**To:** Mobile platforms design
**Subject:** Kick-off, four-wheel hub-motor rover base

A firm that rents robots to universities and trade shows wants a small four-wheel rover base with hub motors. Its customers bolt on their own computer and sensors for a few weeks. Units come back kicked, scraped and driven off door sills, so they must survive that and be quick to repair. Plan for 500 a year.

**Load and size**
- Payload 20 kg, its centre up to 200 mm above the deck.
- Footprint within 420 x 420 mm; deck no higher than 200 mm.
- At least 50 mm clear under the body.
- 12 kg without payload, so that one person can load it into a car.

**Driving, fully loaded**
- 3 m/s on level floors, 10 degree ramps, 15 mm sills.
- Turns on the spot on dry concrete.
- On the level, stops from top speed within 2.5 m without tipping.
- One hour of mixed driving on a charge.

**Must fit the firm's equipment**
- Payload brackets for 25-series T-slots (6.5 mm opening) with M5 screws.
- Chargers for 36 V packs: 42 V, 2 A, 5.5 x 2.1 mm barrel plug.
- Payload computers that take 12 V, 2.5 A through a 5.5 x 2.1 mm barrel plug, and data by USB type A.
- Stop buttons with a three-pole M8 connector. Opening that circuit must cut the supply to the drives.

**Use and repair**
- Dry floors, indoors and under cover, with dust and the odd spilled drink on the deck.
- A damaged wheel is changed at the rental counter within 30 minutes, with hand tools.

We have our own assembly hall, machine shop, sheet-metal cell and printers. Regular suppliers do forging, casting, rubber, stamping, moulding, tube bending, extrusion, gears, welding, circuit boards and plating.

## Design

**What the wheels have to do**

I assume 13.7 kg for the base, so 33.7 kg loaded, or 83 N a wheel.

- Ramp: 33.7 x 9.81 x sin 10° = 57 N, or 1.2 Nm a wheel.
- Sill: a 15 mm edge lies 47 mm ahead of the axle of a 165 mm wheel. Half the weight, 165 N, needs 7.8 Nm, or 3.9 Nm at each front wheel.
- Landing off a sill on two wheels: 165 N each, times three for shock. I design the wheel mounting for 500 N.

**Turning without steering**

Steered wheels scrub less. But to turn about the robot's own middle all four must steer, and each then needs a pivot and a steering drive that take every kick and sill. Four fixed wheels, driven faster on one side, need neither.

The price is torque. With all grip acting sideways at 0.9 friction, the wheels resist with 0.9 x 331 N x 0.1035 m = 31 Nm. At a 300 mm track that takes 51 N, or 4.2 Nm, a wheel. A wheelbase stretched to the length limit, 255 mm, would need 5.2 Nm. I choose 207 mm, which leaves 42 mm between the tyres, and motors rated at 5 Nm.

**A motor that is the wheel**

A geared hub motor would be lighter for its torque, but its teeth would take every kick and sill. Direct drive reaches 5 Nm with a stator 100 mm across and 20 mm long. That is 16 kPa of shear at the air gap, modest for a motor without a fan. At 16 rpm per volt it idles at 576 rpm on 36 V. The controllers hold it to 360 rpm, or 3.1 m/s. Peak torque is 13 Nm.

Thirty magnets sit in a mild steel ring, pressed into a die-cast A380 cup. The cup and its cover run on a 6001 and a 6003 bearing, 38 mm between centres. At 500 N the smaller bearing takes 290 N, far below its static rating. The air gap is only 0.5 mm, so the bearing seat and ring seat of the cup are turned in one chucking; the cover's seat and spigot likewise. Casting suits 2,000 wheels a year and gives ribs and bosses without milling.

The tyre is solid natural rubber, since an air tyre would come back flat. It is stretched on by 2 % and nipped between cup and cover.

**Holding one-sided axles in a plastic body**

The axle is hollow C45 steel, 16 mm where it is clamped. The tyre's middle is 44 mm outside the clamp, so 500 N gives 22 Nm. On the flatted, bored section (about 310 mm³) that is 71 MPa.

Separate seats on the 3 mm floor plate are the simple choice. But the body's weight reaches the seats 62 mm inside the tyre's middle, which makes 31 Nm between them. A plate strip as wide as a seat, 45 mm, would see 460 MPa and bend. So both axles of an end lie in one milled 6061 beam, 16 mm high. At its pocket the stress is about 66 MPa.

A steel plate with four M6 bolts presses on each axle's flat. It stands 0.5 mm clear of the beam, so the bolts load the axle. At 4.5 Nm they give about 16 kN, and 16 kN x 5.3 mm = 85 Nm against the motor's 13 Nm. The axle passes the tub's wall with 1 mm clear all round, so no wheel load enters the plastic there.

**A body that carries the deck load**

A 1.5 mm aluminium box weighs 4.1 kg/m² and dents. ABS 3 mm thick weighs 3.2 kg/m², and its bosses, ribs and cable seat come out of the mould. There are two mouldings, parted at a seam 118 mm above the floor. Eight pairs of bosses meet above the seam and carry the payload. Steel sleeves take the preload of the lid, floor and rail screws, as ABS would creep.

Rails laid on the deck would reach 206 mm, over the limit. Sunk flush, they leave the deck at 181 mm. A stock four-slot profile has a slot where the fixing screws must bite. A one-slot 6063 extrusion gives them solid metal. If one rail takes the whole payload at mid-span with shock, 600 N over 272 mm gives 41 Nm and about 22 MPa.

**Power, stop and data**

The 36 V, 4.4 Ah pack holds 158 Wh. Rolling at 1.5 m/s takes about 15 W, and the payload and boards about 45 W. That leaves roughly 100 W for turning and ramps over an hour.

Two dual controllers, one above each beam, draw 13 A each at most, within the pack's 30 A. The power board carries the fuses, the charge input and a 12 V, 3 A converter. The stop circuit and the power button are in series. Together they hold on the drives' two switches, which are in series too, as one alone could fail closed. The power board tests each switch at every start, and keeps the other open if one has failed. When the stop circuit or the button opens, the drives lose their supply and the controllers brake at 2.2 m/s², or 1 m/s² on a ramp.

Three phase wires and a Hall cable run through each axle's 8 mm bore, so nothing twists. Three leads leave the deck through a slit rubber grommet, seated 13 mm down in a collar to keep drips off the rear controller. A clip takes their pull.

**Building it, and changing a wheel**

Each wheel is built complete. The cover's bearing is pressed on while the axle's tip stands on an anvil, then the stator is guided into the magnets in a fixture. The floor plate gets its beams and battery and is screwed into the tub. Wheels slide in from the sides and are clamped, boards and plugs follow, and the lid goes on last.

To change a wheel, take out eight lid screws, pull two plugs, undo four clamp bolts and draw the axle out. Its plugs pass the 19 mm wall hole. The lid screws enter from below, so the payload comes off and the unit is tipped first. That keeps the deck clean, but counts toward the 30 minutes; if a trial runs over, the screws must enter from above.

**Check against the brief**

- Volume, 500 a year: moulds and castings suit it; assembly hours are to be worked out.
- Footprint: met, 372 x 370 mm over tyres and badges.
- Deck height: met, 181 mm without leads.
- Clearance: met, 63 mm. The wheel trims outside the tyres clear only 21 mm and will scrape kerbs.
- Mass: missed. Four wheels at about 2.35 kg and a body of 4.3 kg make 13.7 kg. The motors are the price of direct drive. Does the buyer accept this, plus brakes, or want geared motors?
- Payload, 20 kg: rails, beams and axles hold it by calculation. With shock they see 22, 66 and 71 MPa, and yield at about 170, 240 and 300 MPa; even tripled by the notch at its step, the axle's stress is 213 MPa. The two ABS shells are to be tested.
- Speed: met by calculation, 3.1 m/s.
- Ramp: driving is met by calculation, at 1.2 Nm a wheel. Held to 1 m/s², the loaded centre needs 74 mm of the 103.5, as below. Parking there is missed until the wheels have brakes.
- Sill: the torque is there, at 3.9 Nm a front wheel; crossing with a tall payload is to be tested.
- Turning on the spot: met by calculation, at 4.2 Nm a wheel.
- Stopping on the level: met by calculation. 3.1² / (2 x 2.2) = 2.2 m, which leaves 0.3 m, or 0.1 s of delay before braking, to be measured. The loaded centre is about 264 mm up, so it tips at 9.81 x 103.5 / 264 = 3.8 m/s². That holds with the payload over the middle; at 3 m/s² the loaded centre would need 81 mm of the 103.5, so a payload (103.5 - 81) x 33.7 / 20 = 38 mm too far forward would use up the margin. The controllers therefore hold it to 2.2 m/s², where 75 mm uses it up. From 400 rpm, or 3.46 m/s, that stop would take 3.46² / (2 x 2.2) = 2.7 m, hence the lower top speed. Ramps allow less, as below.
- One hour's driving: to be tested.
- T-slots, charger, USB and stop connector: met, with 6.5 mm slots and M5 nuts, a 5.5 x 2.1 mm socket for 42 V and 2 A, a type A plug and a three-pole M8 socket. Payload supply: planned for 3 A against 2.5 A.
- Stop cuts the drives' supply: planned, by two switches in series, both tested at each start; met only once that circuit is drawn and proven.
- Dust and drips: to be tested. The body is not watertight, and a spilled drink would stand on the grommet, above the rear controller; its collar needs a raised rim or a drain.
- Wheel change in 30 minutes: to be tested.
- Kicks, scrapes and drops off sills: not shown. The 500 N acts upward only, with an assumed shock factor. A sideways kick is to be worked out for axle and bearings, and drops and scrapes tested.

Weak spots remain. With a tall payload on a 10 degree ramp it tips at about 2 m/s², so a stop downhill or a start uphill at the level floor's 2.2 m/s² could pitch it over. On ramps the controllers hold it to 1.5 m/s and 1 m/s², a 1.1 m stop. Each has a tilt sensor with a gyro, so that braking doesn't pass for a slope. The manual asks for 1.5 m/s before a ramp, as a stop from 3.1 m/s takes 3.1² / 2 = 4.8 m there, and for a payload within 25 mm of the middle: the loaded centre needs 264 x (1 / 9.81 + sin 10°) / cos 10° = 74 mm, so (103.5 - 74) x 33.7 / 20 = 50 mm tips it. A tight turn at speed could lift one side. The controllers hold turns to 2.8 m/s² sideways, half of 9.81 x 150 / 264, where it tips. There is no friction brake, so a parked unit can creep on a slope, and roll away once switched off. Two wheels at opposite corners need spring-applied brakes that close at standstill, as the uphill pair may be too lightly loaded to hold alone. Each needs well over 57 x 0.0825 / 2 = 2.4 Nm, but under 33.7 x 3 x 0.0825 / 2 = 4.2 Nm, since a dead pack closes them at speed; room and mass are to be worked out. The drives' two switches each pass up to 26 A without a fan, and heat the same board, so both need an early temperature test.

The model that follows shows the boards with their sockets only, and lacks the brakes. Open points that hold up its release:
- the brakes, with their room and mass
- the boards' circuits
- the rim or drain of the grommet's collar
- the strength of axle and bearings under a sideways kick
- the buyer's answer on mass
- the tests named above

design.py (build123d, millimetres) builds the pieces and their assembly, and ends with product, the parts list, where each made piece names the folder of its shop programs. Its other words: bodies: what moves as one, the first standing still; joins: how the copies of a body hold; joints: a tree, each at 0 in the pose drawn; rolls: how it runs on the floor; cables: drawn only; order: each copy with the way it comes from, and how far; show: about six seconds of the product at work; along: threaded on before the wire is fixed; in_place: wound, tied or threaded where it sits; carries: the load of its use; yearly: how many are made in a year; spec: the ratings, loads, sizes and flows of such a product; drives: what moves each axis; tools: tool points with their payload. Part 1 of 2:

FILE: design.py
"""Four-wheel skid-steer rover base with a hub motor in each wheel. The front is at -y, the left side at +x."""
import functools
import math

from build123d import *


# ---------------------------------------------------------------- chassis
TYRE_R, TYRE_W = 82.5, 45
TRACK, WHEELBASE, AXLE_Z = 300, 207, TYRE_R
BODY_W, BODY_L, CORNER_R = 236, 302, 15  # at the seam
UNDER_Z, SEAM_Z, DECK_Z = 63, 118, 181
SIDE_SLOPE, END_SLOPE, TUB_SLOPE = 4, 1.5, 7
DECK_EDGE_R, TUB_EDGE_R = 4, 6
SHELL_H, TUB_H = DECK_Z - SEAM_Z, SEAM_Z - UNDER_Z
WALL, RIB, DRAFT = 3, 2, 0.6
REVEAL, TONGUE_H, REBATE_H, TONGUE_IN, REBATE_IN = 0.4, 3, 3.3, 1.8, 1.6  # tongue and rebate at the seam
OPENING, OPENING_D = (42, 100), 22
GROMMET_D, GROMMET_DROP, GROMMET_T, GROMMET_HOLE_D, LEDGE_T, LEDGE_D = 23, 13, 5, 3, 1.5, 17.6  # a collar under the opening holds a grommet round the leads
GROMMET_HOLES = {"charge": (3.5, 0), "payload": (-2, -3.5), "usb": (-2, 3.5)}
END_WELLS = [(sx * 43.5, sy * 133.5) for sx in (1, -1) for sy in (1, -1)]
SIDE_WELLS = [(sx * 100, sy * 70) for sx in (1, -1) for sy in (1, -1)]
WELLS = END_WELLS + SIDE_WELLS
WELL_D, WELL_WALL, MEET_H, BOSS_D = 7.6, 1.8, 15, 9  # the bosses of the two shells meet above the seam
NOTCH_W, NOTCH_H, NOTCH_L = 6, 8.5, 18
DECK_RIBS, DECK_RIB_H = (-120, -70, -35, 0, 35, 70, 120), 12
FLOOR_RIBS_X, FLOOR_RIBS_Y = (-55, 0, 55), (-103.5, -52, 52, 103.5)
WALL_RIBS = (-35, 0, 35)
PLATE_FEET = [(sx * 99, sy * 46) for sx in (1, -1) for sy in (1, -1)]  # the tub hangs from the floor plate here, and from the axle beams at its corners
FOOT_D, FOOT_WASHER_T = 10, 0.8
# Steel sleeves as long as the wall is thick take the preload of the shell, floor and rail screws
SLEEVE_M4, SLEEVE_M5, SLEEVE_PRESS = (4.3, 5.5), (5.3, 7), 0.08  # bore, hole
AXLE_HOLE_D = 19
BUTTON_X, BUTTON_DROP, BUTTON_D, STOP_D = -88, 13, 16, 8  # the power button and, opposite, the stop socket are in the rear wall
CLIP_AT, CLIP_ARM, CLIP_DROP, CLIP_BORE, CLIP_T = (OPENING[0], 54), 11, 18, 7.3, 1.2  # the clip under the deck squeezes a bundle 7.6 across

# ---------------------------------------------------------------- rails
RAIL, RAIL_L, RAIL_X, RAIL_PLAY = 25, 272, 76.5, 0.2
SLOT_OPEN, SLOT_LIP, SLOT_W, SLOT_SIDE, SLOT_DEEP = 6.5, 2.2, 14.3, 3.6, 8  # 25 series T-slot
RAIL_CORE, RAIL_TAP_DEEP = 5, 16  # tapped M6 at each end
RAIL_SCREWS = [(x, y) for x in (RAIL_X, -RAIL_X) for y in (-105, -35, 35, 105)]  # from under the deck
CAP_W, CAP_PLAY = 41, 0.2
CAP_FOOT, CAP_WALL, CAP_WEB, CAP_WEB_HOLE = 3, 2, 2.5, 6.4
CAP_SCREW_X, CAP_SCREW_Y, CAP_BORE, KEYHOLE_D = 15.3, 6.5, 6.5, 11.2
T_NUTS = [(RAIL_X, -131), (RAIL_X, 45), (-RAIL_X, -114), (-RAIL_X, 45)]
NUT_W, NUT_L, NUT_T, NUT_EYE, NUT_CHAMFER = 11, 20, 2.6, 7, 0.6
NUT_COLLAR_D, NUT_COLLAR_H = 6.2, SLOT_LIP - 0.6  # drawn up against the slot's lips, the collar stays under the rail's face

# ---------------------------------------------------------------- floor plate and axle seats, all
PLATE_W, PLATE_L, PLATE_T, PLATE_Z = 215, 252, 3, UNDER_Z + 2 * WALL
PLATE_TOP, PLATE_NOTCH = PLATE_Z + PLATE_T, 18
SEAT_L, SEAT_X = 36, 88
BEAM_L, BEAM_W, BEAM_H = 2 * SEAT_X + SEAT_L, 45, 16  # one beam carries both axles of an end, in line
POCKET_L, POCKET_W, POCKET_R, POCKET_FLOOR = 108, 37, 6.5, 2
BOLT_X, BOLT_Y, CLAMP_T, CLAMP_HOLE_D = 10, 14, 8, 6.6  # four bolts at 4.5 N m hold 85 N m on the axle's flat
BOLTS = [(sx * BOLT_X, sy * BOLT_Y) for sx in (1, -1) for sy in (1, -1)]
DOWEL_X, DOWEL_D, DOWEL_L, DOWEL_PRESS, DOWEL_PLAY = 62, 5, 20, 0.02, 0.05
BEAM_SCREWS = [(s * x, y) for x, y in ((SEAT_X, -BOLT_Y), (DOWEL_X, BOLT_Y)) for s in (1, -1)]  # on a beam, +y is toward the body's end
BEAM_DOWELS, BEAM_FEET = [(s * DOWEL_X, -BOLT_Y) for s in (1, -1)], [(s * SEAT_X, BOLT_Y) for s in (1, -1)]
PACK_W, PACK_L, PACK_H, PACK_R, PAD_T = 100, 80, 70, 4, 3
STRAP_X, STRAP_W, STRAP_T, STRAP_SLOT = 25, 20, 1.5, 4
TAB_X, TAB_W, TAB_H, TAB_GAP, BEND_R, BEND_K = PACK_W / 2 + 2, 30, 30, 3, 3, 0.38  # a padded tab is bent up from the plate at each end of the pack
WINDOW_L, WINDOW_W = 76, 25  # under each beam and under the pack
STANDOFF_H, TALL_STANDOFF_H = 10, 25  # the controllers stand over the beams

# ---------------------------------------------------------------- wheel: z runs outward from the middle of the tyre
TREADS, TREAD_DEEP, GROOVE_W, CROSS_L = 51, 1, 1.3, 5
CROWN, SHOULDER, SIDEWALL = (82.3, 0.4), (80.4, 14), (73.5, 21.9)  # radius, z
CROSS_Z, GROOVE_SLANT, STAGGER, SLOT_Z = (2.6, 10.5), 2, 2, 15.2
DRUM_R, DRUM_Z, FLANGE_R, FLANGE_Z, RING_Z = 62, -16, 66.5, 19, 22.8
DRUM_DRAFT = 0.5  # the drum widens toward its flange
TYRE_GRIP, TYRE_NIP = 1.25, 0.5  # the tyre is stretched on by 2 %, and its bead is nipped between flange and cover
CUP_IN_Z, CUP_OUT_Z, CUP_STEP_R = 21.5, 24.5, 58.3
TRIM_R, TRIM_TOP_R, TRIM_Z, FACE_Z, TRIM_WALL = 61.5, 48.8, 34.5, 33.2, 2
BADGE_R, BADGE_END_R, BADGE_T, PLINTH_Z = 16.3, 47.5, 0.5, 34.6
TRIM_SCREW_X, TRIM_SEAT_Z, TRIM_WELL_D, TRIM_BOSS_D = 9, 32.7, 6.4, 7  # the trim's two screws lie under the badge
GRIP_R, GRIP_T, GRIP_H = 50, 2, 4  # a ring on the cup's floor, under the trim, by which the lathe holds it
COVER_R, COVER_Z, COVER_T, SCREW_R, COVER_SCREWS = 66, -21.5, 3, 58.75, 6
COVER_SINK_D, COVER_SINK, COVER_HOLE_D = 9, 3, 4.5
HUB_R, HUB_Z, HUB_END_Z, LIP_R, SPIGOT_H, COVER_RIBS = 21, -30.5, -13.5, 13.5, 2.5, 6
# the motor, all
TEETH, MAGNETS = 27, 30
STACK, STACK_Z = 20, -7
STATOR_R, SHOE_R, YOKE_R, STATOR_BORE_R, TOOTH_W, SLOT_MOUTH = 50, 48, 33.5, 28.5, 5, 2.4
MAGNET_SPAN = 360 / MAGNETS - 0.1  # the magnets lie edge to edge, so that they space each other
AIR_GAP, MAGNET_T, FLUX_T, INSULATOR_T, COIL_END = 0.5, 2.5, 2.5, 1, 3.5
MAGNET_R = STATOR_R + AIR_GAP
FLUX_IN_R = MAGNET_R + MAGNET_T
FLUX_R = FLUX_IN_R + FLUX_T
STACK_END = STACK_Z + STACK
HUB_PRESS, RIM_PRESS, OUTER_PRESS, INNER_PRESS = 0.03, 0.09, 0.02, 0.01  # on the diameter; the bearings' seats are N7 and k5
SPIGOT_PLAY, CLAMP_PLAY, TIP_PLAY, FLUX_CHAMFER = 0.06, 0.04, 0.01, 0.4  # the plays are on the diameter
KNURL_L = 8  # a knurl keys the flux ring at any angle, as its fit eases when the cup warms
BIG_BEARING, BIG_Z = (17, 22.8, 35, 10), -27  # 6003: bore, inner ring, outside, width
SMALL_BEARING, SMALL_Z = (12, 17.1, 28, 8), 12  # 6001
AXLE_D, AXLE_FLAT, AXLE_BORE, COLLAR_D, SEAT_D = 16, 6, 8, 21, 17
AXLE_STEP_Z = (BEAM_L - TRACK) / 2
AXLE_END_Z = AXLE_STEP_Z - SEAT_L - 2
COLLAR_Z, CARRIER_Z, CARRIER_H, WAVE_T = BIG_Z + BIG_BEARING[3], -4, 13, 0.8
SHOULDER_Z = SMALL_Z - WAVE_T  # the wave washer lies between this shoulder and the cup's bearing, and preloads both bearings
CLIP_GROOVE_D, CLIP_GROOVE_W, CLIP_GROOVE_Z = 16.2, 1.1, BIG_Z  # DIN 471 for 17
BORE_GROOVE_D, BORE_GROOVE_W, BORE_CLIP_T = 37, 1.6, 1.5  # DIN 472 for 35: the cover's bearing locates the wheel both ways
WIRE_SLOT_Z, WIRE_SLOT_L, WIRE_SLOT_W, SLEEVE_T = -9.5, 9, 8, 0.35
KEY, KEY_L, KEY_SUNK = 5, 10, 3  # DIN 6885
CARRIER_HUB_R, CARRIER_RIM_R, WEB_Z, WEB_T, WEB_HOLES, WEB_HOLE_D = 14, 24.5, 1, 4, 9, 7
HALL_IN_R, HALL_OUT_R, HALL_SPAN, HALL_R, HALL_PITCH = 36, 50.6, 104, 49, 1.27
HALL_ANGLES = [k * 3 * 360 / TEETH for k in (-1, 0, 1)]
HALL_Z = STACK_Z - INSULATOR_T - COIL_END
HALL_PAD_R, HALL_PAD_PITCH = 39.5, 2.5

# ---------------------------------------------------------------- boards, all
BOARD_T, BOARD_Z, CONTROLLER_Z, HOLE_INSET = 1.6, PLATE_Z + STANDOFF_H, PLATE_Z + TALL_STANDOFF_H, 4
# length, width, socket height, poles, pitch, pin
PLUGS = {"XT60": (16, 8.2, 15.5, 2, 7.2, 4.2), "XT30": (10.4, 5.4, 10, 2, 5, 1.6), "MR30": (12.8, 5.4, 10, 3, 3.5, 1.6),
         "VH2": (7.9, 8.5, 10, 2, 3.96, 1.4), "VH3": (11.8, 8.5, 10, 3, 3.96, 1.4), "PH2": (5.9, 4.5, 6, 2, 2, 0.5),
         "XH2": (7.4, 5.8, 7, 2, 2.5, 0.7), "XH3": (9.9, 5.8, 7, 3, 2.5, 0.7), "XH4": (12.4, 5.8, 7, 4, 2.5, 0.7), "XH5": (14.9, 5.8, 7, 5, 2.5, 0.7)}
PLUG_GRIP, PLUG_PRESS, PIN_PLAY = 6, 0.06, 0.3
# size, then each socket: kind, x, y, angle
CONTROLLER = ((104, 80), {"supply": ("XT30", 0, -34, 0), "phases a": ("MR30", -27, -35, 0), "phases b": ("MR30", 27, -35, 0),
                          "hall a": ("XH5", -41, 20, 90), "hall b": ("XH5", 41, 20, 90), "can in": ("XH4", -34, 35, 0), "can out": ("XH4", 34, 35, 0),
                          "control": ("PH2", -48.5, 26, 90)})
# Apart from the front and rear pairs, no two circuits of the power board share a kind of plug.
POWER = ((50, 120), {"battery": ("XT60", -17, -20, 90), "front": ("XT30", -9, -54, 180), "rear": ("XT30", 9, -54, 0), "charge": ("VH3", -19.5, 3, 90),
                     "stop": ("XH3", 21, 3, 90), "button": ("XH2", 21, 14, 90), "control front": ("PH2", 21, 23, 90), "control rear": ("PH2", 21, 31, 90),
                     "payload": ("VH2", 0, 54.7, 0)})
ADAPTER = ((36, 60), {"can": ("XH4", 0, -25, 0), "usb": ("XH4", 0, 25, 0)})
CONTROLLER_Y, BAY_X = 83, 81
BOARDS = {"front": (CONTROLLER, Location((0, -CONTROLLER_Y, CONTROLLER_Z), (0, 0, 180))), "rear": (CONTROLLER, Location((0, CONTROLLER_Y, CONTROLLER_Z))),
          "power": (POWER, Location((BAY_X, 0, BOARD_Z))), "adapter": (ADAPTER, Location((-BAY_X, 0, BOARD_Z)))}

UP, DOWN = (Align.CENTER, Align.CENTER, Align.MIN), (Align.CENTER, Align.CENTER, Align.MAX)


def tan(degrees):
    return math.tan(math.radians(degrees))


def polar(r, degrees):
    return r * math.cos(math.radians(degrees)), r * math.sin(math.radians(degrees))


def half_section(points, rounds=()):
    """A profile of (radius, z) to be revolved about Z; rounds are (index of a corner, radius)."""
    with BuildSketch() as sketch:
        Polygon(*points, align=None)
        for k, radius in rounds:
            fillet(sketch.vertices().sort_by_distance((*points[k], 0))[0], radius)
    return Plane.XZ * sketch.sketch


def sector(inner, outer, span):
    """A piece of a ring, centred on +X."""
    with BuildSketch() as sketch:
        with BuildLine():
            a = CenterArc((0, 0), outer, -span / 2, span)
            b = CenterArc((0, 0), inner, -span / 2, span)
            Line(a @ 0, b @ 0)
            Line(a @ 1, b @ 1)
        make_face()
    return sketch.sketch


def post(d, z, height, draft=DRAFT):
    """A drafted round post, d across at its tip at z, whose root lies height away."""
    wide = d / 2 + abs(height) * tan(draft)
    with BuildPart() as part:
        revolve(half_section([(0, z), (d / 2, z), (wide, z + height), (0, z + height)]), Axis.Z)
    return part.part


def blade(length, thick, z, height, draft=DRAFT):
    """A drafted rib along X, thick at its root at z."""
    with BuildPart() as part:
        with BuildSketch(Plane.XY.offset(z)):
            Rectangle(length, thick)
        extrude(amount=abs(height), dir=(0, 0, math.copysign(1, height)), taper=draft)
    return part.part


# ================================================================ shells; z = 0 is the seam
def outline(z, side_in, end_in):
    """The body's plan at height z, drawn in from the seam's."""
    with BuildSketch() as sketch:
        RectangleRounded(BODY_W - 2 * side_in, BODY_L - 2 * end_in, CORNER_R - end_in)
    return Plane.XY.offset(z) * sketch.sketch


@functools.cache
def shell_form(inset):
    """The upper shell as a solid with its rail channels and cap pockets, inset from the skin."""
    floor = SHELL_H - RAIL - inset
    with BuildPart() as part:
        loft([outline(z, inset + z * tan(SIDE_SLOPE), inset + z * tan(END_SLOPE)) for z in (REVEAL - inset, SHELL_H - inset)], ruled=True)
        fillet(part.faces().sort_by(Axis.Z)[-1].edges(), DECK_EDGE_R - inset * 0.8)
        with BuildSketch(Plane.XY.offset(floor)):
            with Locations((RAIL_X, 0), (-RAIL_X, 0)):
                Rectangle(RAIL + 2 * (RAIL_PLAY + inset), BODY_L)
        extrude(amount=RAIL + WALL + 1, taper=-DRAFT, mode=Mode.SUBTRACT)
        with BuildSketch(Plane.XY.offset(floor)):
            with GridLocations(2 * RAIL_X, RAIL_L + 2 * RAIL, 2, 2):
                Rectangle(CAP_W + 2 * (CAP_PLAY + inset), 2 * (RAIL + CAP_PLAY + inset))
        extrude(amount=RAIL + WALL + 1, taper=-DRAFT, mode=Mode.SUBTRACT)
    return part.part


CAP_SCREWS = [(sx * RAIL_X + k * CAP_SCREW_X, sy * (RAIL_L / 2 + CAP_SCREW_Y)) for sx in (1, -1) for sy in (1, -1) for k in (1, -1)]
CHANNEL_H, CEILING_H = SHELL_H - RAIL, SHELL_H - WALL
CLIP_SCREW = (CLIP_AT[0] - CLIP_ARM, CLIP_AT[1])
CAP_HOLE_DEEP = 6.5
GROMMET_H = SHELL_H - GROMMET_DROP
COLLAR_H = GROMMET_H - LEDGE_T


@functools.cache
def make_upper_shell():
    with BuildPart() as ribs:
        with Locations([(0, y) for y in DECK_RIBS]):
            add(blade(BODY_W, RIB, CEILING_H + 1, -DECK_RIB_H - 1))
        with Locations([Location((x, y + math.copysign(9, y), 0), (0, 0, 90)) for x, y in END_WELLS] + [(x + math.copysign(9, x), y) for x, y in SIDE_WELLS]):
            add(blade(18, RIB + 0.2, CEILING_H + 1, MEET_H + 2 - CEILING_H))
        with Locations([Location((x, y + math.copysign(5, y), 0), (0, 0, 90)) for x, y in CAP_SCREWS]):
            add(blade(10, RIB, CHANNEL_H - WALL + 1, -CAP_HOLE_DEEP + 1))
        add(shell_form(WALL / 2), mode=Mode.INTERSECT)
    with BuildPart() as part:
        add(shell_form(0))
        add(shell_form(WALL), mode=Mode.SUBTRACT)
        extrude(outline(0, REBATE_IN, REBATE_IN), amount=REBATE_H, mode=Mode.SUBTRACT)
        add(ribs.part)
        with Locations(WELLS):
            add(post(BOSS_D, MEET_H, CEILING_H + 1 - MEET_H))
            add(post(4, CEILING_H, MEET_H - CEILING_H), mode=Mode.SUBTRACT)
        with Locations([(x, y, MEET_H) for x, y in WELLS]):
            Cylinder(2.5, 9, align=UP, mode=Mode.SUBTRACT)  # M4 insert
        with Locations(CAP_SCREWS):
            add(post(7.2, CHANNEL_H - CAP_HOLE_DEEP - 2, CAP_HOLE_DEEP))
        with Locations([(x, y, CHANNEL_H) for x, y in CAP_SCREWS]):
            Cylinder(2, CAP_HOLE_DEEP, align=DOWN, mode=Mode.SUBTRACT)  # M3 insert
        with Locations(CLIP_SCREW):
            add(post(6.5, CEILING_H - CLIP_DROP, CLIP_DROP + 1))
            add(post(2.15, CEILING_H - 1, 1 - CLIP_DROP), mode=Mode.SUBTRACT)
        with Locations([(x, y, CHANNEL_H) for x, y in RAIL_SCREWS]):
            Cylinder(SLEEVE_M5[1] / 2, WALL, align=DOWN, mode=Mode.SUBTRACT)
        with Locations(OPENING):
            r = OPENING_D / 2
            add(post(OPENING_D + 2 * WELL_WALL - 0.5, COLLAR_H, CEILING_H + 1 - COLLAR_H))
            bore = [(0, COLLAR_H), (LEDGE_D / 2, COLLAR_H), (LEDGE_D / 2, GROMMET_H), (r - 0.25, GROMMET_H), (r - 0.1, SHELL_H - 0.6), (r + 0.5, SHELL_H), (0, SHELL_H)]
            add(revolve(half_section(bore), Axis.Z, mode=Mode.PRIVATE), mode=Mode.SUBTRACT)
    return part.part


@functools.cache
def tub_form(inset):
    """The tub as a solid, inset from the skin."""
    with BuildPart() as part:
        extrude(outline(0, inset, inset), amount=TUB_H - inset, dir=(0, 0, -1), taper=TUB_SLOPE)
        fillet(part.faces().sort_by(Axis.Z)[0].edges(), TUB_EDGE_R - inset)
    return part.part


AXLES = [(sx, sy * WHEELBASE / 2) for sx, sy in ((1, -1), (-1, -1), (-1, 1), (1, 1))]
BUTTON, STOP = [Plane((x, BODY_L / 2 - BUTTON_DROP * tan(TUB_SLOPE), -BUTTON_DROP), x_dir=(1, 0, 0), z_dir=(0, *polar(1, -TUB_SLOPE))) for x in (BUTTON_X, -BUTTON_X)]
NOTCHES = [Location((x, y, -TUB_H), (0, 0, 180 * (y > 0))) for x, y in END_WELLS]


def on_beams(spots):
    """Where these spots of the front beam and of the rear one lie in the body."""
    return [(sy * x, sy * (WHEELBASE / 2 + y)) for sy in (-1, 1) for x, y in spots]


FEET = PLATE_FEET + on_beams(BEAM_FEET)


@functools.cache
def tub_moulding():
    """The tub before its wall holes are drilled."""
    floor = WALL - TUB_H
    with BuildPart() as ribs:
        with Locations([(0, y) for y in FLOOR_RIBS_Y]):
            add(blade(BODY_W, RIB, floor - 1, WALL + 1))
        with Locations([Location((x, 0, 0), (0, 0, 90)) for x in FLOOR_RIBS_X]):
            add(blade(BODY_L, RIB, floor - 1, WALL + 1))
        with Locations([(sx * (PLATE_W / 2 + 11), y) for sx in (1, -1) for y in WALL_RIBS]):
            add(blade(20, RIB + 0.2, floor - 1, -floor - 3))
        with Locations([Location((x, y + math.copysign(9, y), 0), (0, 0, 90)) for x, y in END_WELLS] + [(x + math.copysign(9, x), y) for x, y in SIDE_WELLS]):
            add(blade(18, RIB + 0.2, floor - 1, -floor - 3))
        with Locations(NOTCHES):
            add(notch(WELL_WALL))
        with Locations(WELLS):
            add(post(WELL_D + 2 * WELL_WALL, 0, floor - 1))
        add(tub_form(WALL / 2), mode=Mode.INTERSECT)
    with BuildPart() as part:
        add(tub_form(0))
        add(tub_form(WALL), mode=Mode.SUBTRACT)
        extrude(outline(0, TONGUE_IN, TONGUE_IN) - outline(0, WALL, WALL), amount=TONGUE_H)
        add(ribs.part)
        with Locations(WELLS):
            add(post(WELL_D + 2 * WELL_WALL - 2 * MEET_H * tan(DRAFT), MEET_H, -MEET_H))
            add(post(WELL_D, MEET_H - WALL, -TUB_H - MEET_H), mode=Mode.SUBTRACT)
        with Locations([(x, y, MEET_H) for x, y in WELLS]):
            Cylinder(SLEEVE_M4[1] / 2, WALL, align=DOWN, mode=Mode.SUBTRACT)
        with Locations(NOTCHES):
            add(notch(0), mode=Mode.SUBTRACT)
        with Locations(FEET):
            add(post(FOOT_D + 5, floor + WALL, -WALL - 1))
            add(post(FOOT_D, floor, -WALL - 1), mode=Mode.SUBTRACT)
        with Locations([(x, y, floor) for x, y in FEET]):
            Cylinder(SLEEVE_M4[1] / 2, WALL, align=UP, mode=Mode.SUBTRACT)
    return part.part


def notch(more):
    """The arch by which an end well opens through the tub's lower edge, toward -Y."""
    r, top = NOTCH_W / 2 - 0.4 + more, NOTCH_H + more
    with BuildPart() as part:
        with BuildSketch(Plane.XZ):
            with BuildLine():
                Polyline((r, top - r), (r + 0.4, -1), (-r - 0.4, -1), (-r, top - r))
                ThreePointArc((-r, top - r), (0, top), (r, top - r))
            make_face()
        extrude(amount=NOTCH_L)
    return part.part


def make_tub():
    with BuildPart() as part:
        add(tub_moulding())
        with Locations([Location((sx * BODY_W / 2, y, AXLE_Z - SEAM_Z), (0, 90, 0)) for sx, y in AXLES]):
            Cylinder(AXLE_HOLE_D / 2, 22, mode=Mode.SUBTRACT)
        for wall, d in ((BUTTON, BUTTON_D), (STOP, STOP_D)):
            with Locations(wall.location):
                Cylinder(d / 2 + 0.1, 10, mode=Mode.SUBTRACT)
    return part.part


# ================================================================ rails
def slot_points():
    """Half of the T-slot, from its mouth to its floor, as (x, depth)."""
    return [(SLOT_OPEN / 2, 0), (SLOT_OPEN / 2, SLOT_LIP), (SLOT_W / 2, SLOT_LIP), (SLOT_W / 2, SLOT_SIDE), (SLOT_W / 2 - SLOT_DEEP + SLOT_SIDE, SLOT_DEEP)]


def rail_section():
    slot = [(x, RAIL - deep) for x, deep in slot_points()]
    with BuildSketch() as sketch:
        Polygon((-RAIL / 2, 0), (RAIL / 2, 0), (RAIL / 2, RAIL), *slot, *[(-x, z) for x, z in slot[::-1]], (-RAIL / 2, RAIL), align=None)
        fillet([v for v in sketch.vertices() if abs(v.X) > SLOT_W / 2 + 1], 1)
        fillet([v for v in sketch.vertices() if abs(v.X) < SLOT_W / 2 + 1], 0.5)
        with Locations((0, RAIL / 2)):
            Circle(RAIL_CORE / 2, mode=Mode.SUBTRACT)
    return sketch.sketch


def make_rail():
    with BuildPart() as part:
        extrude(Plane.XZ * rail_section(), amount=RAIL_L / 2, both=True)
        with Locations([Location((0, s * RAIL_L / 2, RAIL / 2), (90 * s, 0, 0)) for s in (1, -1)]):
            Cylinder(3, RAIL_TAP_DEEP, align=UP, mode=Mode.SUBTRACT)
        with Locations([(0, y, 0) for x, y in RAIL_SCREWS if x > 0]):
            Cylinder(2.5, RAIL / 2, align=UP, mode=Mode.SUBTRACT)
    return part.part


CAP_D = (BODY_L - RAIL_L) / 2 - CHANNEL_H * tan(END_SLOPE)


def cap_hollow():
    """The cap is cored out from the back, round its keyhole."""
    with BuildPart() as part:
        with BuildSketch(Plane.XZ) as sketch:
            with Locations((0, CAP_WALL)):
                Rectangle(2 * (CAP_SCREW_X - CAP_BORE / 2 - CAP_WALL + 0.4), RAIL - SLOT_DEEP - CAP_WALL, align=(Align.CENTER, Align.MIN))
            with Locations((0, RAIL / 2 + 5)):
                SlotCenterToCenter(10, KEYHOLE_D + 2 * CAP_WALL, rotation=90, mode=Mode.SUBTRACT)
            fillet(sketch.vertices().group_by(Axis.Y)[0], 1.5)
        extrude(amount=CAP_D - 3, taper=DRAFT)
    return part.part


def make_rail_cap():
    """Its back faces the rail's end at y = 0; its face and round edge continue the shell's; the rail's end screw draws the web behind its keyhole against the rail."""
    slot = [(x, RAIL - deep) for x, deep in slot_points()[1:]]
    with BuildPart() as part:
        with BuildSketch(Plane.YZ) as side:
            Polygon((0, 0), (0, RAIL), (RAIL * tan(END_SLOPE) - CAP_D, RAIL), (-CAP_D, 0), align=None)
            fillet(side.vertices().group_by(Axis.Y)[-1].sort_by(Axis.X)[0], DECK_EDGE_R)
        extrude(amount=CAP_W / 2, both=True)
        with BuildSketch(Plane.XZ):
            Rectangle(CAP_W, 4 * RAIL)
        extrude(amount=CAP_D + 1, taper=DRAFT, mode=Mode.INTERSECT)
        with BuildSketch(Plane.XZ):
            Polygon(*slot[::-1], (SLOT_OPEN / 2, RAIL + 1), (-SLOT_OPEN / 2, RAIL + 1), *[(-x, z) for x, z in slot], align=None)
        extrude(amount=CAP_D + 1, taper=-DRAFT, mode=Mode.SUBTRACT)
        with Locations(Location((0, 0, RAIL / 2), (90, 0, 0))):
            add(post(KEYHOLE_D, CAP_WEB, CAP_D), mode=Mode.SUBTRACT)
            add(post(CAP_WEB_HOLE, 0, CAP_D), mode=Mode.SUBTRACT)
        with Locations([(s * CAP_SCREW_X, -CAP_SCREW_Y) for s in (1, -1)]):
            add(post(CAP_BORE - 0.45, CAP_FOOT, RAIL), mode=Mode.SUBTRACT)
            Cylinder(1.7, CAP_FOOT, align=UP, mode=Mode.SUBTRACT)
        add(cap_hollow(), mode=Mode.SUBTRACT)
    return part.part


NUT_DEEP = SLOT_SIDE + (SLOT_W - NUT_W) / 2 + NUT_CHAMFER


def make_t_nut():
    with BuildPart() as part:
        with BuildSketch():
            with Locations((0, NUT_EYE - NUT_L / 2)):
                RectangleRounded(NUT_W, NUT_L, 4)
        extrude(amount=NUT_T)
        chamfer(part.faces().sort_by(Axis.Z)[0].edges(), NUT_CHAMFER)
        Cylinder(NUT_COLLAR_D / 2, NUT_T + NUT_COLLAR_H, align=UP)
        Hole(2.5)
    return part.part


# ================================================================ floor plate, axle seats, battery
def board_holes(board):
    (w, l), _ = board
    return [(sx * (w / 2 - HOLE_INSET), sy * (l / 2 - HOLE_INSET)) for sx in (1, -1) for sy in (1, -1)]


TALL_STANDOFFS, STANDOFFS = [[tuple((at * Pos(x, y)).position)[:2] for board, at in map(BOARDS.get, names) for x, y in board_holes(board)] for names in (("front", "rear"), ("power", "adapter"))]
STRAP_SLOTS = [(sx * STRAP_X, sy * (PACK_L + STRAP_SLOT) / 2) for sx in (1, -1) for sy in (1, -1)]
CLINCH_HOLE, STANDOFF_HOLE = 5.4, 4.2
REAMED = [(PLATE_FEET, CLINCH_HOLE), (TALL_STANDOFFS + STANDOFFS, STANDOFF_HOLE), (on_beams(BEAM_DOWELS), DOWEL_D + DOWEL_PLAY)]
TAB_ROOT, BEND_L = TAB_X - BEND_R, math.pi / 2 * (BEND_R + BEND_K * PLATE_T)
TAB_L = BEND_L + TAB_H - BEND_R  # in the flat


def plate_outline(tab):
    """The floor plate, with so much of each tab lying flat in its window."""
    with BuildSketch() as sketch:
        Rectangle(PLATE_W, PLATE_L)
        with Locations([(x + math.copysign(10, x), y) for x, y in SIDE_WELLS]):
            SlotCenterToCenter(20, PLATE_NOTCH, mode=Mode.SUBTRACT)
        fillet([v for v in sketch.vertices() if abs(v.X) > PLATE_W / 2 - 0.1], 2)
        with Locations(STRAP_SLOTS):
            SlotCenterToCenter(STRAP_W, STRAP_SLOT, mode=Mode.SUBTRACT)
        with GridLocations(0, WHEELBASE / 2, 1, 3):
            RectangleRounded(WINDOW_L, WINDOW_W, 6, mode=Mode.SUBTRACT)
        with PolarLocations(TAB_ROOT - TAB_GAP, 2):
            RectangleRounded(TAB_L + 2 * TAB_GAP, TAB_W + 2 * TAB_GAP, 1, align=(Align.MIN, Align.CENTER), mode=Mode.SUBTRACT)
            Rectangle(TAB_GAP + tab, TAB_W, align=(Align.MIN, Align.CENTER))
        for holes, d in ((on_beams(BEAM_SCREWS), 5.5), (on_beams(BEAM_FEET), 4.5), *REAMED):
            with Locations(holes):
                Circle(d / 2, mode=Mode.SUBTRACT)
    return sketch.sketch


def make_floor_plate():
    with BuildPart() as tab:
        with BuildSketch(Plane.XZ):
            with Locations(Location((TAB_ROOT, PLATE_T + BEND_R), -45)):
                add(sector(BEND_R, BEND_R + PLATE_T, 90))
            with Locations((TAB_X, PLATE_T + BEND_R)):
                Rectangle(PLATE_T, TAB_H - BEND_R, align=Align.MIN)
        extrude(amount=TAB_W / 2, both=True)
    with BuildPart() as part:
        extrude(plate_outline(0), amount=PLATE_T)
        with PolarLocations(0, 2):
            add(tab.part)
    return part.part


SEAT_H = AXLE_Z - PLATE_TOP
BEAM_BOLTS = [(s * SEAT_X + x, y) for s in (1, -1) for x, y in BOLTS]
BEAM_PASSES, PASS_D = [(x, y - WHEELBASE / 2) for x, y in TALL_STANDOFFS if y > WHEELBASE / 2], 5  # two of a controller's standoffs pass through the beam


def make_axle_beam():
    with BuildPart() as part:
        Box(BEAM_L, BEAM_W, BEAM_H, align=UP)
        with BuildSketch(Plane.YZ):
            with Locations((0, SEAT_H + AXLE_D / 2)):
                SlotCenterToCenter(AXLE_D, AXLE_D, rotation=90)
        extrude(amount=BEAM_L, both=True, mode=Mode.SUBTRACT)
        with BuildSketch(Plane.XY.offset(POCKET_FLOOR)):
            RectangleRounded(POCKET_L, POCKET_W, POCKET_R)
        extrude(amount=BEAM_H, mode=Mode.SUBTRACT)
        for holes, d in ((BEAM_BOLTS, 6), (BEAM_SCREWS, 5), (BEAM_FEET, 4), (BEAM_DOWELS, DOWEL_D - DOWEL_PRESS), (BEAM_PASSES, PASS_D)):
            with Locations(holes):
                Hole(d / 2)
    return part.part


def make_clamp_plate():
    with BuildPart() as part:
        with BuildSketch():
            RectangleRounded(SEAT_L, BEAM_W, 4)
            with Locations(BOLTS):
                Circle(CLAMP_HOLE_D / 2, mode=Mode.SUBTRACT)
        extrude(amount=CLAMP_T)
    return part.part


def make_battery_pad():
    with BuildPart() as part:
        with BuildSketch():
            RectangleRounded(PACK_W - 4, PACK_L - 4, 5)
        extrude(amount=PAD_T)
    return part.part


def make_tab_pad():
    with BuildPart() as part:
        with BuildSketch():
            RectangleRounded(TAB_H - BEND_R - 5, TAB_W - 2, 3)
        extrude(amount=PAD_T)
    return part.part


def make_battery():
    with BuildPart() as part:
        Box(PACK_W, PACK_L, PACK_H, align=UP)
        fillet(part.edges(), PACK_R)
    return part.part


def make_battery_strap():
    """Round the pack and under the floor plate, whose underside is z = 0."""
    high = PLATE_T + PAD_T + PACK_H
    with BuildPart() as part:
        for more, mode in ((STRAP_T, Mode.ADD), (0, Mode.SUBTRACT)):
            with BuildSketch(Plane.YZ) as sketch:
                with Locations((0, high / 2)):
                    Rectangle(PACK_L + 2 * more, high + 2 * more)
                fillet(sketch.vertices().group_by(Axis.Y)[-1], PACK_R + more)
            extrude(amount=STRAP_W / 2, both=True, mode=mode)
        with Locations((0, 0, high + STRAP_T)):
            Box(STRAP_W, 45, STRAP_T, align=UP)
    return part.part


# ================================================================ wheel
def tread_line(deep, end=1):
    """One side of the tread as two arcs, from the crown toward the sidewall, so far under the surface."""
    with BuildLine() as line:
        crown = TangentArc(CROWN, SHOULDER, tangent=(0, 1))
        shoulder = TangentArc(SHOULDER, SIDEWALL, tangent=crown % 1)
    return [[(arc @ t) + (arc % t).rotate(Axis.Z, 90) * deep for t in (0, last / 2, last)] for arc, last in ((crown, 1), (shoulder, end))]


@functools.cache
def make_tyre():
    side, bore = TYRE_W / 2, DRUM_R - TYRE_GRIP
    with BuildSketch() as section:
        with BuildLine():
            for s, recess_r, recess_z in ((1, FLANGE_R + 0.1, FLANGE_Z + TYRE_NIP), (-1, COVER_R + 0.2, DRUM_Z - TYRE_NIP)):
                for arc in tread_line(0):
                    ThreePointArc(*[(p.X, s * p.Y) for p in arc])
                Polyline((TYRE_R, 0), (TYRE_R, s * CROWN[1]), (CROWN[0], s * CROWN[1]))
                wall = [SIDEWALL, (73, side), (71, side), (70.5, side - 0.5), (68, side - 0.5), (recess_r, side - 1.2)]
                Polyline(*[(r, s * z) for r, z in wall], (recess_r, recess_z), (bore + DRUM_DRAFT * (s > 0), recess_z))
            Line((bore, DRUM_Z - TYRE_NIP), (bore + DRUM_DRAFT, FLANGE_Z + TYRE_NIP))
        make_face()
    with BuildSketch() as skin:
        with BuildLine():
            under, over = tread_line(TREAD_DEEP, 0.9), tread_line(-2, 0.9)
            for arc in under:
                ThreePointArc(*arc)
            Polyline(under[1][2], over[1][2], (TYRE_R + 3, over[1][2].Y), (TYRE_R + 3, CROWN[1]), under[0][0])
        make_face()
    with BuildPart() as groove:
        with BuildSketch(Plane.YZ.offset(SIDEWALL[0] - 2)):
            w, (inner, outer) = GROOVE_W / 2, CROSS_Z
            Polygon((-GROOVE_SLANT - w, inner), (-GROOVE_SLANT + w, inner), (w, outer), (w, side + 3), (-w, side + 3), (-w, outer), align=None)
            with Locations((-GROOVE_SLANT, inner), (0, outer)):
                Rectangle(CROSS_L, GROOVE_W)
        extrude(amount=13)
        with BuildSketch(Plane.YZ.rotated((0, 0, 180 / TREADS)).offset(SIDEWALL[0] - 2)):
            with Locations((0, SLOT_Z + 6)):
                SlotOverall(12, GROOVE_W + 0.5, rotation=90)
        extrude(amount=13)
        revolve(Plane.XZ.rotated((0, 0, -10)) * skin.sketch, Axis.Z, 20, mode=Mode.INTERSECT)
    with BuildPart() as part:
        revolve(Plane.XZ * section.sketch, Axis.Z)
        with Locations([Rot(flip, 0, 0) * Rot(0, 0, STAGGER + k * 360 / TREADS) for flip in (0, 180) for k in range(TREADS)]):
            add(groove.part, mode=Mode.SUBTRACT, clean=False)
    return part.part


SCREW_SPOTS = [polar(SCREW_R, k * 360 / COVER_SCREWS) for k in range(COVER_SCREWS)]
TRIM_SPOTS = [(TRIM_SCREW_X, 0), (-TRIM_SCREW_X, 0)]
TRIM_BOSS_Z, TRIM_TAP_DEEP = TRIM_SEAT_Z - TRIM_WALL, 6.8
SMALL_END, BOSS_R, COVER_TAP_DEEP = SMALL_Z + SMALL_BEARING[3], 18, 11.5
CUP_LEDGE_R, RING_ROUND, CAST_DRAFT, CAST_ROUND = FLUX_R - 1.3, 1.5, 3, 0.8


def rooted(body, details, beyond):
    """A casting with its ribs and bosses, whose roots are rounded beyond that z."""
    with BuildPart() as part:
        add(body)
        add(details)
        fillet([edge for edge in part.edges(Select.NEW) if edge.center().Z > beyond], CAST_ROUND)
    return part.part


def cup_points():
    """The die-cast rotor cup's section, from the middle of its outer face round to the middle of its floor."""
    seat, top, lean = (SMALL_BEARING[2] - OUTER_PRESS) / 2, CUP_OUT_Z + GRIP_H, GRIP_H * tan(CAST_DRAFT)
    return [(0, CUP_OUT_Z), (GRIP_R - GRIP_T - 2 * lean, CUP_OUT_Z), (GRIP_R - GRIP_T, top), (GRIP_R, top), (GRIP_R + lean, CUP_OUT_Z),
            (CUP_STEP_R - 1.7, CUP_OUT_Z), (CUP_STEP_R, RING_Z), (TRIM_R + 1.5, RING_Z), (FLANGE_R, RING_Z - RING_ROUND), (FLANGE_R, FLANGE_Z),
            (DRUM_R + DRUM_DRAFT, FLANGE_Z), (DRUM_R, DRUM_Z + 0.6), (DRUM_R - 0.6, DRUM_Z), (FLUX_R + 0.4, DRUM_Z), (FLUX_R, DRUM_Z + 0.4), (FLUX_R, STACK_END),
            (CUP_LEDGE_R, STACK_END), (CUP_LEDGE_R - 0.5, CUP_IN_Z), (BOSS_R + 0.6, CUP_IN_Z), (BOSS_R, SMALL_Z), (seat + 0.5, SMALL_Z), (seat, SMALL_Z + 0.5),
            (seat, SMALL_END), (seat - 2, SMALL_END), (seat - 2.3, CUP_IN_Z), (0, CUP_IN_Z)]


CUP_ROUNDS = [(1, 1), (4, 1), (17, 2), (18, 2), (24, 1)]


def cup_details(stock):
    """The bosses for the trim, and a rib under each magnet, which stops on it."""
    with BuildPart() as part:
        with Locations(TRIM_SPOTS):
            add(post(TRIM_BOSS_D, TRIM_BOSS_Z, CUP_OUT_Z - 1 - TRIM_BOSS_Z, CAST_DRAFT))
        with PolarLocations(FLUX_IN_R + 1, MAGNETS):
            add(blade(7, 3, CUP_IN_Z + 0.5, STACK_END - stock - CUP_IN_Z - 0.5, CAST_DRAFT))
    return part.part


def make_rotor_cup():
    with BuildPart() as part:
        add(rooted(revolve(half_section(cup_points(), CUP_ROUNDS), Axis.Z, mode=Mode.PRIVATE), cup_details(0), STACK_END + 1))  # ribs and bosses
        with Locations([(x, y, DRUM_Z) for x, y in SCREW_SPOTS]):
            Cylinder(2, COVER_TAP_DEEP, align=UP, mode=Mode.SUBTRACT)
            Cylinder(1.65, COVER_TAP_DEEP + 2.5, align=UP, mode=Mode.SUBTRACT)
        with Locations([(x, y, TRIM_BOSS_Z) for x, y in TRIM_SPOTS]):  # blind, so that no screw can get into the motor
            Cylinder(1.5, TRIM_TAP_DEEP, align=DOWN, mode=Mode.SUBTRACT)
            Cylinder(1.25, TRIM_TAP_DEEP + 0.8, align=DOWN, mode=Mode.SUBTRACT)
    return part.part


def badge_outline(more):
    with BuildSketch() as sketch:
        with Locations((TRIM_R / 2, 0)):
            SlotCenterToCenter(TRIM_R, 2 * (BADGE_R + more))
        Circle(BADGE_END_R + more, mode=Mode.INTERSECT)
    return sketch.sketch


def make_wheel_trim():
    under, slant = FACE_Z - TRIM_WALL, TRIM_WALL * 1.45
    slope = (TRIM_R - TRIM_TOP_R) / (TRIM_Z - RING_Z - 0.6)
    with BuildPart() as part:
        revolve(half_section([(0, under), (0, FACE_Z), (TRIM_TOP_R - 2.6, FACE_Z), (TRIM_TOP_R - 1.2, TRIM_Z), (TRIM_TOP_R, TRIM_Z), (TRIM_R - 0.05, RING_Z + 0.6),
                              (TRIM_R, RING_Z), (TRIM_R - slant, RING_Z), (TRIM_R - slant - slope * (under - RING_Z - 0.6), under)], [(2, 1), (3, 1), (4, 2), (8, 2)]), Axis.Z)
        extrude(Plane.XY.offset(FACE_Z - 0.5) * badge_outline(0.6), amount=PLINTH_Z - FACE_Z + 0.5)
        with Locations(TRIM_SPOTS):
            add(post(TRIM_BOSS_D + 1, TRIM_BOSS_Z, under + 0.5 - TRIM_BOSS_Z))
        with Locations([(x, y, PLINTH_Z) for x, y in TRIM_SPOTS]):
            CounterBoreHole(1.7, TRIM_WELL_D / 2, PLINTH_Z - TRIM_SEAT_Z)
    return part.part


def make_badge():
    with BuildPart() as part:
        extrude(badge_outline(0), amount=BADGE_T)
    return part.part


def make_flux_ring():
    r, c = FLUX_R + RIM_PRESS / 2, FLUX_CHAMFER
    with BuildPart() as part:
        revolve(half_section([(FLUX_IN_R, 3 * c), (FLUX_IN_R + c, 0), (r, 0), (r, STACK - 2 * c), (r - c, STACK), (FLUX_IN_R, STACK)]), Axis.Z)
    return part.part


def make_magnet():
    with BuildPart() as part:
        extrude(sector(MAGNET_R, FLUX_IN_R - 0.04, MAGNET_SPAN), amount=STACK)
    return part.part


COVER_IN_Z, SPIGOT_R, SPIGOT_IN_R = COVER_Z + COVER_T, FLUX_R - SPIGOT_PLAY / 2, FLUX_R - 3


def cover_points():
    """The die-cast motor cover's section, from the lip behind the bearing round the outside to the bearing's seat."""
    seat, top = (BIG_BEARING[2] - OUTER_PRESS) / 2, DRUM_Z + SPIGOT_H
    return [(LIP_R, HUB_Z), (HUB_R - 0.6, HUB_Z), (HUB_R, COVER_Z), (COVER_R - 0.3, COVER_Z), (COVER_R, DRUM_Z), (SPIGOT_R, DRUM_Z), (SPIGOT_R, top - 0.4),
            (SPIGOT_R - 0.4, top), (SPIGOT_IN_R, top), (SPIGOT_IN_R - 0.5, COVER_IN_Z), (HUB_R + 0.4, COVER_IN_Z), (HUB_R, HUB_END_Z), (seat + 0.5, HUB_END_Z),
            (seat, HUB_END_Z - 0.5), (seat, BIG_Z), (LIP_R, BIG_Z)]


COVER_ROUNDS = [(1, 1), (2, 2), (3, 1.5), (9, 1), (10, 1)]


def cover_ribs():
    with BuildPart() as part:
        with BuildSketch(Plane.XY.offset(COVER_IN_Z - 0.5)):
            with PolarLocations((HUB_R + SPIGOT_IN_R) / 2, COVER_RIBS):
                Rectangle(SPIGOT_IN_R - HUB_R + 2, 3)
        extrude(amount=2, taper=8)
    return part.part


def make_motor_cover():
    with BuildPart() as part:
        add(rooted(revolve(half_section(cover_points(), COVER_ROUNDS), Axis.Z, mode=Mode.PRIVATE), cover_ribs(), COVER_Z))  # ribs
        with Locations((0, 0, COLLAR_Z)):
            Cylinder(BORE_GROOVE_D / 2, BORE_GROOVE_W, align=UP, mode=Mode.SUBTRACT)
        with Locations([Location((x, y, COVER_Z), (180, 0, 0)) for x, y in SCREW_SPOTS]):
            CounterBoreHole(COVER_HOLE_D / 2, COVER_SINK_D / 2, COVER_SINK, DRUM_Z - COVER_Z)
    return part.part


AXLE_TIP_Z, KEY_Z = SMALL_END + 0.5, CARRIER_Z + CARRIER_H / 2
AXLE_BORE_END = WIRE_SLOT_Z + WIRE_SLOT_L / 2


def axle_points():
    """The axle's outside, from its clamped end to its tip."""
    a, big, collar, seat, small, c = (AXLE_D - CLAMP_PLAY) / 2, (BIG_BEARING[0] + INNER_PRESS) / 2, COLLAR_D / 2, (SEAT_D + HUB_PRESS) / 2, (SMALL_BEARING[0] - TIP_PLAY) / 2, 0.5
    return [(a - c, AXLE_END_Z), (a, AXLE_END_Z + c), (a, AXLE_STEP_Z), (big - 0.2, AXLE_STEP_Z), (big, AXLE_STEP_Z + 0.8), (big, COLLAR_Z), (collar, COLLAR_Z), (collar, CARRIER_Z),
            (seat, CARRIER_Z), (seat, SHOULDER_Z - 1), (seat - 0.3, SHOULDER_Z), (small, SHOULDER_Z), (small, AXLE_TIP_Z - c), (small - c, AXLE_TIP_Z)]

def make_axle():
    bore, groove = AXLE_BORE / 2, CLIP_GROOVE_Z - CLIP_GROOVE_W
    with BuildPart() as part:
        revolve(half_section([*axle_points(), (0, AXLE_TIP_Z), (0, AXLE_BORE_END + bore * tan(20)), (bore, AXLE_BORE_END), (bore, AXLE_END_Z + 0.8), (bore + 0.8, AXLE_END_Z)]), Axis.Z)
        revolve(half_section([(CLIP_GROOVE_D / 2, groove), (COLLAR_D, groove), (COLLAR_D, CLIP_GROOVE_Z), (CLIP_GROOVE_D / 2, CLIP_GROOVE_Z)]), Axis.Z, mode=Mode.SUBTRACT)
        with Locations((AXLE_FLAT, 0, AXLE_STEP_Z)):
            Box(AXLE_D, AXLE_D, AXLE_STEP_Z - AXLE_END_Z, align=(Align.MIN, Align.CENTER, Align.MAX), mode=Mode.SUBTRACT)
        for floor, z, length, width in ((0, WIRE_SLOT_Z, WIRE_SLOT_L, WIRE_SLOT_W), (SEAT_D / 2 - KEY_SUNK, KEY_Z, KEY_L, KEY)):
            with BuildSketch(Plane.YZ.offset(floor)):
                with Locations((0, z)):
                    SlotOverall(length, width, rotation=90)
            extrude(amount=COLLAR_D, mode=Mode.SUBTRACT)
    return part.part


def make_key():
    with BuildPart() as part:
        with BuildSketch(Plane.YZ):
            SlotOverall(KEY_L, KEY, rotation=90)
        extrude(amount=KEY)
    return part.part


KEYWAY_TO = SEAT_D / 2 - KEY_SUNK + KEY + 0.3
CARRIER_R, CARRIER_LIP_R, CARRIER_END = STATOR_BORE_R + RIM_PRESS / 2, STATOR_BORE_R + 1.7, STACK_END + 4.5


def carrier_points():
    """The die-cast stator carrier's section: hub, web and rim, with a lip that the stator stops on."""
    bore, hub, rim, top = SEAT_D / 2, CARRIER_HUB_R, CARRIER_RIM_R, CARRIER_Z + CARRIER_H
    return [(bore + 0.5, CARRIER_Z), (hub - 0.4, CARRIER_Z), (hub, WEB_Z), (rim, WEB_Z), (rim + 0.4, CARRIER_Z + 1), (CARRIER_R - 0.5, CARRIER_Z + 1), (CARRIER_R, CARRIER_Z + 1.5),
            (CARRIER_R, STACK_END), (CARRIER_LIP_R, STACK_END), (CARRIER_LIP_R - 0.3, CARRIER_END), (rim + 0.7, CARRIER_END), (rim, WEB_Z + WEB_T), (hub, WEB_Z + WEB_T),
            (hub - 0.4, top), (bore, top), (bore, CARRIER_Z + 0.5)]


CARRIER_ROUNDS = [(2, 1), (3, 1), (11, 1), (12, 1)]
WEB_SPOTS = [polar((CARRIER_HUB_R + CARRIER_RIM_R) / 2, (k + 0.5) * 360 / WEB_HOLES) for k in range(WEB_HOLES)]


def web_holes():
    with BuildPart() as part:
        with Locations(WEB_SPOTS):
            add(post(WEB_HOLE_D, WEB_Z - 1, WEB_T + 2, CAST_DRAFT + 2))
    return part.part


def make_stator_carrier():
    with BuildPart() as part:
        revolve(half_section(carrier_points(), CARRIER_ROUNDS), Axis.Z)
        add(web_holes(), mode=Mode.SUBTRACT)
        Box(KEYWAY_TO, KEY, 2 * STACK, align=(Align.MIN, Align.CENTER, Align.CENTER), mode=Mode.SUBTRACT)
    return part.part


def teeth_outline(bore, tips):
    """A slot, not a tooth, lies on +X."""
    with BuildSketch() as sketch:
        Circle(YOKE_R)
        with PolarLocations(tips - 10, TEETH, 180 / TEETH):
            Rectangle(20, TOOTH_W)
        Circle(bore, mode=Mode.SUBTRACT)
    return sketch.sketch


def make_stator_core():
    with BuildSketch() as shoes:
        Circle(STATOR_R)
        Circle(SHOE_R, mode=Mode.SUBTRACT)
        with PolarLocations(SHOE_R, TEETH):
            Rectangle(8, SLOT_MOUTH, mode=Mode.SUBTRACT)
        add(teeth_outline(STATOR_BORE_R, SHOE_R + 0.5))
    with BuildPart() as part:
        extrude(shoes.sketch, amount=STACK)
        with Locations([Rot(0, 0, a) * Pos(HALL_R, 0, 0) for a in HALL_ANGLES]):
            Box(3, 4.2, 3.2, align=UP, mode=Mode.SUBTRACT)  # seats of the Hall sensors
    return part.part


def make_slot_insulator():
    with BuildPart() as part:
        extrude(teeth_outline(CARRIER_LIP_R + 0.3, SHOE_R - 0.5), amount=INSULATOR_T)
    return part.part


def make_winding():
    """27 coils, and the ring of wires that joins them on the cover's side."""
    root, tip, core = YOKE_R + 0.7, SHOE_R - 1.3, STACK + 2 * INSULATOR_T
    with BuildPart() as coil:
        for r in (root, tip):
            with BuildSketch(Plane.YZ.offset(r)):
                RectangleRounded(2 * r * tan(180 / TEETH) - 0.5, core + 2 * COIL_END, 3)
        loft(ruled=True)
        Box(2 * STATOR_R, TOOTH_W, core, mode=Mode.SUBTRACT)
    with BuildPart() as part:
        with PolarLocations(0, TEETH, 180 / TEETH):
            with Locations((0, 0, STACK / 2)):
                add(coil.part)
        low = -INSULATOR_T - 0.3
        revolve(half_section([(root - 3.5, low), (root + 0.6, low), (root + 0.6, low - 2.6), (root - 3.5, low - 2.6)], [(0, 1), (3, 1)]), Axis.Z)
    return part.part


def make_hall_sensor():
    """The body stands on z = 0, the legs point down through the board."""
    with BuildPart() as part:
        Box(1.5, 4.1, 3.2, align=UP)
        with GridLocations(0, HALL_PITCH, 1, 3):
            Box(0.4, 0.4, STACK_Z - HALL_Z + BOARD_T + 0.6, align=DOWN)
    return part.part


def make_hall_board():
    """Its parts face +Z, which is the cover's side."""
    with BuildPart() as part:
        with BuildSketch() as sketch:
            add(sector(HALL_IN_R, HALL_OUT_R, HALL_SPAN))
            fillet(sketch.vertices(), 2)
            with Locations([Rot(0, 0, a) * Pos(HALL_R, k * HALL_PITCH) for a in HALL_ANGLES for k in (-1, 0, 1)]):
                Circle(0.3, mode=Mode.SUBTRACT)
        extrude(amount=BOARD_T)
    return part.part


# ================================================================ boards and plugs
def pin_spots(kind):
    _, _, _, poles, pitch, _ = PLUGS[kind]
    return [((k - (poles - 1) / 2) * pitch, 0) for k in range(poles)]


def bare_board(board):
    (w, l), sockets = board
    with BuildPart() as part:
        with BuildSketch():
            RectangleRounded(w, l, 3)
            with Locations(board_holes(board)):
                Circle(1.6, mode=Mode.SUBTRACT)
            for kind, x, y, angle in sockets.values():
                with Locations([Pos(x, y) * Rot(0, 0, angle) * Pos(*p) for p in pin_spots(kind)]):
                    Circle((PLUGS[kind][5] + PIN_PLAY) / 2, mode=Mode.SUBTRACT)
        extrude(amount=BOARD_T)
    return part.part


def make_motor_controller():
    return bare_board(CONTROLLER)


def make_power_board():
    return bare_board(POWER)


def make_bus_adapter():
    return bare_board(ADAPTER)


def keyed(kind, less):
    """A plug's outline; two cut corners let it go in one way only."""
    length, width = PLUGS[kind][:2]
    with BuildSketch() as sketch:
        Rectangle(length - 2 * less, width - 2 * less)
        chamfer(sketch.vertices().group_by(Axis.X)[0], width / 4 - less / 2)
    return sketch.sketch


def make_socket(kind):
    _, _, high, _, _, pin = PLUGS[kind]
    with BuildPart() as part:
        extrude(keyed(kind, 0), amount=high)
        extrude(Plane.XY.offset(2) * keyed(kind, 0.8), amount=high, mode=Mode.SUBTRACT)
        with Locations(pin_spots(kind)):
            Cylinder(pin / 2, BOARD_T + 1.2, align=DOWN)
    return part.part


def make_plug(kind):
    high = PLUGS[kind][2]
    with BuildPart() as part:
        extrude(Plane.XY.offset(2) * keyed(kind, 0.8 - PLUG_PRESS / 2), amount=high - 2)
        extrude(Plane.XY.offset(high) * keyed(kind, 0), amount=PLUG_GRIP)
    return part.part


def make_power_button():
    r = BUTTON_D / 2
    with BuildPart() as part:
        revolve(half_section([(0, 1.6), (5.3, 1.6), (5.3, 1), (6.3, 1), (6.3, 1.8), (r, 1.8), (r + 1, 0.8), (r + 1, 0), (r, 0), (r, -13), (6.5, -13), (6.5, -17), (0, -17)]), Axis.Z)
        with Locations((2.5, 0, -17), (-2.5, 0, -17)):
            Box(0.5, 2.8, 4, align=DOWN)
    return part.part


def make_panel_nut(d):
    with BuildPart() as part:
        with BuildSketch():
            RegularPolygon(d / 2 + 1.25, 6, major_radius=False)
            Circle(d / 2, mode=Mode.SUBTRACT)
        extrude(amount=3)
    return part.part


def make_stop_socket():
    r = STOP_D / 2
    with BuildPart() as part:  # M8 x 1 round connector, IEC 61076-2-104
        revolve(half_section([(0, 2), (r - 1.2, 2), (r - 1.2, 8), (r, 8), (r, 2), (r + 1.5, 2), (r + 1.5, 0), (r, 0), (r, -9), (r - 1, -9), (r - 1, -12), (0, -12)]), Axis.Z)
    return part.part


def make_stop_plug():
    r = STOP_D / 2
    with BuildPart() as part:
        revolve(half_section([(0, 3), (r - 1.3, 3), (r - 1.3, 8), (r, 8), (r, 3), (r + 1, 3), (r + 1, 11), (r + 0.4, 11.5), (r, 20), (0, 20)], [(8, 1)]), Axis.Z)
    return part.part


def make_lead_grommet():
    """Each hole is slit to the rim, so that a lead can be laid in; the slits are squeezed shut and not drawn"""
    with BuildPart() as part:
        Cylinder(GROMMET_D / 2, GROMMET_T, align=UP)
        chamfer(part.faces().sort_by(Axis.Z)[0].edges(), 0.8)
        with Locations(list(GROMMET_HOLES.values())):
            Hole(GROMMET_HOLE_D / 2)
    return part.part


def make_lead_clip():
    """The tab lies under z = 0, with its screw at the origin."""
    r = CLIP_BORE / 2 + CLIP_T
    with BuildPart() as part:
        with BuildSketch(Plane.XZ):
            with Locations((CLIP_ARM, -r)):
                Circle(r)
            with Locations((-4.5, 0)):
                Rectangle(CLIP_ARM + 4.5, 2 * CLIP_T, align=(Align.MIN, Align.MAX))
            with Locations((CLIP_ARM, -r)):
                Circle(CLIP_BORE / 2, mode=Mode.SUBTRACT)
        extrude(amount=4.5, both=True)
        Hole(1.6)
    return part.part


def boot_points(r, length):
    """A ribbed strain relief from z = 0, r at its thick end."""
    points = []
    for k in range(4):
        high, z = 2.8 + (r - 2.8) * k / 3, k * length / 4
        points += [(high, z), (high, z + length / 6), (high - 0.6, z + length / 6), (high - 0.6, z + length / 4)]
    return points


BARREL_Z = 30


def make_plug_grip():
    with BuildPart() as part:
        revolve(half_section([(0, 0), *boot_points(3.6, 12), (4.2, 12), (4.4, BARREL_Z), (0, BARREL_Z)]), Axis.Z)
    return part.part


def make_plug_barrel():
    with BuildPart() as part:  # 5.5 x 2.1
        revolve(half_section([(0, 0), (2.75, 0), (2.75, 9.5), (2.3, 10), (1.05, 10), (1.05, 1), (0, 1)]), Axis.Z)
    return part.part


def make_barrel_socket():
    with BuildPart() as part:  # 5.5 x 2.1
        revolve(half_section([(0, 0), *boot_points(3.6, 14), (4.8, 15.5), (4.8, 35), (4.2, 36), (2.9, 36), (2.9, 26), (1, 26), (1, 34), (0, 34)]), Axis.Z)
    return part.part


def make_usb_plug():
    with BuildPart() as part:  # USB type A, 12 x 4.5
        revolve(half_section([(0, 0), *boot_points(3.6, 10), (0, 10)]), Axis.Z)
        with BuildSketch(Plane.XY.offset(10)):
            RectangleRounded(16, 8, 2)
        extrude(amount=20)
        with Locations((0, 0, 30)):
            Box(12, 4.5, 12, align=UP)
        with Locations((0, 0.9, 33)):
            Box(11.2, 2, 9, align=UP, mode=Mode.SUBTRACT)
    return part.part
